**Background**

Toolmakers who sinter cemented carbide rods need a sintering plate. Pressed rods lie on it while their wax is driven off and they are sintered. Rods soften and shrink in the furnace, and those that bend or touch are scrap. Loaded plates are stacked, with the user's own bars between tiers. We expect to supply 2,000 plates a year.

**Goals**

- Take green rods of 4 to 20 mm diameter, up to 270 mm long, and at least seven of the largest per plate.
- Hold each rod straight and centred through up to 25% shrinkage, with seats straight within 0.15 mm.
- Keep green rods at least 2 mm apart and 1.5 mm from the bars.
- Let wax vapour escape from beneath the rods.
- Allow worn seats to be restored at least four times, each time losing 0.5 mm of height.

**Constraints**

- Footprint: at most 220 × 310 mm.
- Six loaded tiers must fit in 240 mm of clear height.
- The bars are 6 mm wide and 18 mm high, cut to length by the user. The lowest plate lies on a flat hearth.
- Empty mass: at most 1.6 kg, to limit the heat spent on the plate.
- The heaviest rod weighs 0.64 kg. A full plate carried by its two long edges needs a static strength reserve of at least ten, also after four restorations.
- Furnace: up to 1,550 °C, from 1.3 mbar to 100 bar, in argon, hydrogen, nitrogen and carbon monoxide, with wax and cobalt vapour. It is opened to air below 200 °C.
- The user may brush on a release wash before each run.
- The maker is a furnace-parts shop with turning, grinding, sawing, milling, sheet work and welding. Its suppliers offer refractory metals, technical ceramics, carbon materials, castings and coatings.

---

**What the furnace and the rods demand**

The rod changes size while it lies on the plate. A 20 mm rod may finish at 15 mm and a 4 mm rod at 3 mm, so the seat must guide every diameter in between.

There are two load cases:

- **Carried or spaced at the edges.** If the plate holds eight rods, they weigh 8 × 0.64 × 9.81 = 50 N. The plate itself adds about 14 N, so 64 N bends it across its width.
- **Bottom of the stack.** Five loaded plates above weigh about 5 × 64 = 320 N, plus their bars. With its own rods the lowest plate carries about 375 N. I use 400 N.

**Design decisions**

1. **The seat is a straight V.** A round trough of 10 mm radius fits a 20 mm green rod, but once the rod has shrunk it rests on one line and can roll. A V gives two contact lines at every diameter. The rod slides down both flanks as it shrinks and stays centred.

2. **The V is 90°.**
   - A 60° V with the same 20 mm opening is 17.3 mm deep. With 8 mm beneath it the plate is 25.3 mm thick, and six tiers need about 255 mm of the 240 mm available.
   - A 120° V is shallower, but without friction it resists a sideways push of only 0.58 of the rod's weight. The 90° V resists a push equal to the full weight.
   - In the 90° V each flank carries 0.71 of the rod's weight.

3. **The pitch is 23 mm: a 20 mm opening and a 3 mm flat crest.** The largest rods are then 23 − 20 = 3 mm apart. Letting the flanks meet would give a knife edge that chips, and would deepen the groove from 10 to 11.5 mm. A 20 mm rod touches the flanks 7.1 mm above the root, so its contact lines are 2.9 mm below the crest.

4. **The root stays sharp, as the cutter's point leaves it.** A 3 mm sintered rod clears the theoretical root by 0.21 × 3 = 0.6 mm. A root radius above 1.5 mm would let that rod settle on the bottom and lose its two lines. The space under each rod is also the way out for wax vapour, so the grooves run through both ends.

5. **There are eight grooves, and the plate is 204 mm wide.** Each side has an 11.5 mm flat land. From the largest outer rod outwards it holds a 5 mm gap, the 6 mm bar and the 0.4 mm edge break, with 0.1 mm to spare. A bar may thus stray 3.5 mm inwards and still leave the rod its 1.5 mm. An 8.5 mm land would allow only 0.5 mm, too little for a bar laid by hand. A ninth groove would make the plate 227 mm wide, over the limit.

6. **The length is 280 mm.** This leaves 5 mm beyond each end of a 270 mm rod, so no soft rod overhangs.

7. **The material is fine-grain isostatic graphite, left bare.** It keeps its strength at 1,550 °C without oxygen, and it can be recut. At 1.8 g/cm³ a thick plate is still light. The rivals, sized at the 1.6 kg limit, lose on restoration:
   - Dense alumina at 3.9 g/cm³ leaves only about 1.1 mm beneath the roots. Four restorations remove 2 mm.
   - Molybdenum sheet folded to the same profile could be about 2.1 mm thick. Four restorations take 2 mm off its flat crests and lands and leave about 0.1 mm.

   Graphite has its own price: cobalt reacts with it, so the user must apply the release wash. The brief leaves the wash optional, so the buyer has still to be asked to make it a fixed step before every run.

8. **The thickness is 18 mm, with 8 mm beneath the roots.** Six restorations of 0.5 mm bring this down to 5 mm, which I set as the scrap limit. The tier height would allow about 22 mm, but such a plate weighs about 1.9 kg.

9. **Bending is low.** Bars centred 98.5 mm either side of the middle give a 197 mm span. The moment is about 64 × 197 / 8 = 1,580 N·mm. At a root the section is 280 × 8² / 6 = 2,990 mm³, so the stress is about 0.5 MPa against a strength of at least 30 MPa. With edge support the roots are on the compressed side. At the bottom of the stack, 400 N pressing through two full-length bars gives 400 / (2 × 6 × 280) = 0.12 MPa, straight down into the hearth.

10. **The edges are broken where the plate is knocked.** Both rims and all sixteen groove mouths have a 0.4 mm chamfer, and the outline corners have a 1 mm radius. The long crest edges stay unbroken, since their 135° corners are blunt.

**Making 2,000 plates from block**

Graphite neither melts nor flows into a mould, and pressed stock shrinks in baking. The plate is therefore machined from baked block, dry and with dust extraction. Coolant would soak into the pores and reach the furnace.

- Saw blanks to 210 × 286 × 20 mm. This leaves 3 mm at each edge and 1 mm on each face.
- Hold the blank lightly by its long sides in a vise on the router. Face the underside, cut a locating step and break the edges. Light clamping lets the cutter remove a bow instead of springing it flat.
- Turn the blank onto a vacuum table. The underside has no holes or pockets, so it seals there.
- Face the top, profile the outline and break its edges.
- Cut each groove with a rough and a finish pass of a 90° V-cutter. Slow down at the exits to avoid chipping.
- Break the groove mouths with a 60° chamfer mill in the same clamping. Lands, crests and grooves then share one setting.
- Remove the dust. Check flatness and groove straightness to 0.1 mm with the plate lying free.

Whether the shop can make 2,000 a year this way isn't shown: the machining time per plate has to be worked out.

**Bought items**

- Isostatic graphite block, density 1.72 to 1.85 g/cm³, bending strength at least 30 MPa, ash at most 0.1%.
- There are no fasteners or inserts. Bars and release wash are the user's.

**Loading the furnace**

The plate needs no assembly. A load is built in this order:

1. Bake the plate empty before first use, then brush on the wash and let it dry.
2. Lay in the rods without overhang and close the groove ends with the guard called for under the weak spots.
3. Set the plate level on the hearth, free to expand, and take the guard off so that wax vapour can leave.
4. Lay a bar on each land, its outer face about 0.5 mm in from the plate's side.
5. Add the next plate, with its bars in line with those below.
6. Run the cycle and unload when cool, putting the guard back on each plate before lifting it.

**Check against the brief**

| Target | Verdict |
|---|---|
| At least seven of the largest rods | Met: eight |
| Rods 4 to 20 mm, up to 270 mm long | Met: two contact lines at both ends of the range, 5 mm spare at each end |
| Centred through 25% shrinkage | Met by geometry: a 3 mm rod still clears the root. That rods stay straight while they shrink along the seat needs a sintering trial |
| Seats straight within 0.15 mm | To be tested: 0.1 mm is specified |
| Rods 2 mm apart | Met: 3 mm |
| Rods 1.5 mm from bars | Met: 5 mm with the bar placed as above, of which 3.5 mm allows for misplacing |
| Vapour path under the rods | Met: grooves open at both ends |
| Four restorations | Met: six, down to 5 mm beneath the roots |
| Footprint 220 × 310 mm | Met: 204 × 280 mm |
| Six tiers in 240 mm | Met: 6 × 18 + 5 × 18 + 14 = 212 mm |
| Mass 1.6 kg | Met: 1.45 kg, or 1.49 kg at the highest density bought |
| Strength reserve of ten | Met: about 1 MPa after four restorations when held at the outermost edges, a reserve of about 30 |
| Furnace temperature, gases and pressure | Suited by material, against cobalt only with the wash; to be tested over repeated runs. Gas pressure acts equally on all sides. Opening to air below 200 °C is met, as graphite burns only above about 450 °C |

**Weak spots, the first to be cured before release**

- Only friction holds a rod lengthwise, so the plate must be carried level. Tilted, it can drop 0.64 kg rods on someone's feet. A removable guard must close both groove ends whenever a loaded plate is carried, to the furnace or from it. This need is missed: the model has no guard. How it grips the brittle graphite, and how it comes off and goes back on while the plate lies flat on the hearth, has still to be worked out.
- The bars need some care in placing, since nothing on the plate locates them. A bar set more than 3.5 mm too far inwards breaks the 1.5 mm gap.
- Graphite is brittle and burns in air above about 450 °C. Dropped, cracked or warped plates are scrap.

design.py (build123d, millimetres) builds the pieces and their assembly, and ends with product, the parts list, where each made piece names the folder of its shop programs. Its other words: bodies: what moves as one, the first standing still; order: each copy with the way it comes from, and how far; carries: the load of its use; yearly: how many are made in a year; spec: the ratings, loads, sizes and flows of such a product.

FILE: design.py
"""Graphite V-groove plate that keeps carbide rods straight while they are sintered."""
from math import radians, tan

from build123d import *


LENGTH = 280
THICKNESS = 18  # over a plain, flat underside
GROOVES = 8
OPENING = 20
GROOVE_ANGLE = 90
CREST = 3  # flat between two grooves
LAND = 11.5  # along each side: room for the rod gap, a spacer bar and the edge break
CORNER_R = 1  # against chipping
EDGE_BREAK = 0.4  # against chipping
FLATNESS = 0.1  # limit for the underside, the lands and the run of each groove, lying free
LARGEST_ROD = 20  # the grooves take green rods from 4 up to this
SPACER_WIDTH = 6  # the user's bars between the tiers
ROD_GAP = 5  # between the largest rod and a spacer bar, which may stray 3.5 inwards

PITCH = OPENING + CREST
WIDTH = GROOVES * PITCH - CREST + 2 * LAND
VEE_DEPTH = OPENING / 2 / tan(radians(GROOVE_ANGLE / 2))
OUTER_GROOVE = (GROOVES - 1) * PITCH / 2
SPACER_SEAT = OUTER_GROOVE + LARGEST_ROD / 2 + ROD_GAP + SPACER_WIDTH / 2


def make_plate():
    with BuildPart() as plate:
        # Slab
        with BuildSketch():
            RectangleRounded(WIDTH, LENGTH, CORNER_R)
        extrude(amount=THICKNESS)

        # Straight rod seats, open at both ends so that wax vapour leaves under the rods
        with BuildSketch(Plane.XZ):
            with Locations((0, THICKNESS)), GridLocations(PITCH, 0, GROOVES, 1):
                Polygon((0, -VEE_DEPTH), (OPENING / 2, 0), (-OPENING / 2, 0), align=None)
        extrude(amount=LENGTH / 2, both=True, mode=Mode.SUBTRACT)

        # Both rims are broken all round, the upper one down through every groove mouth
        walls = plate.faces().filter_by(lambda face: abs(face.normal_at().Z) < 0.01)
        chamfer(walls.edges().filter_by(Axis.Z, reverse=True), EDGE_BREAK)
    return plate.part


if __name__ == "__main__":
    assembly = Compound(children=[
        Location((0, 0, 0)) * make_plate(),  # Plate-1
    ])

product = {
    "name": "Grooved graphite sintering boat plate",
    "yearly": 2000,
    # Fine-grain isostatic graphite, 30 MPa or more in bending, sold bare for the user's release wash
    "pieces": {"Plate": {"folder": "plate", "material": "graphite", "finish": "graphite"}},
    "bodies": {"plate": ["Plate-1"]},
    "order": [{"put": ["Plate-1"]}],
    "carries": [{"on": ["Plate-1"], "newtons": 400}],  # on the hearth: 50 of rods, five tiers on the lands
    "spec": {
        "size": [WIDTH, LENGTH, THICKNESS],
        "grams": 1450,
        "flatness": FLATNESS,
        # No standard covers these faces: they are sized to the user's rods and furnace.
        "mates": [
            ["Plate-1", "furnace hearth", [0, 0, 0], [0, 0, -1]],
            ["Plate-1", "carbide rod vee", [PITCH / 2, 0, THICKNESS], [0, 0, 1]],
            ["Plate-1", "spacer bar", [-SPACER_SEAT, 0, THICKNESS], [0, 0, 1]],
            ["Plate-1", "spacer bar", [SPACER_SEAT, 0, THICKNESS], [0, 0, 1]],
        ],
        "vacuum": ["Plate-1"],  # it lies wholly inside the furnace and is no pressure wall
        "mbar": 1.3,
        "bar": 100,  # sinter-HIP argon, equal on all sides
        "wetted": ["Plate-1"],
        "meets": ["Ar", "H2", "N2", "CO"],
        "range_c": [20, 1550],  # without oxygen; 450 at most in air
    },
}
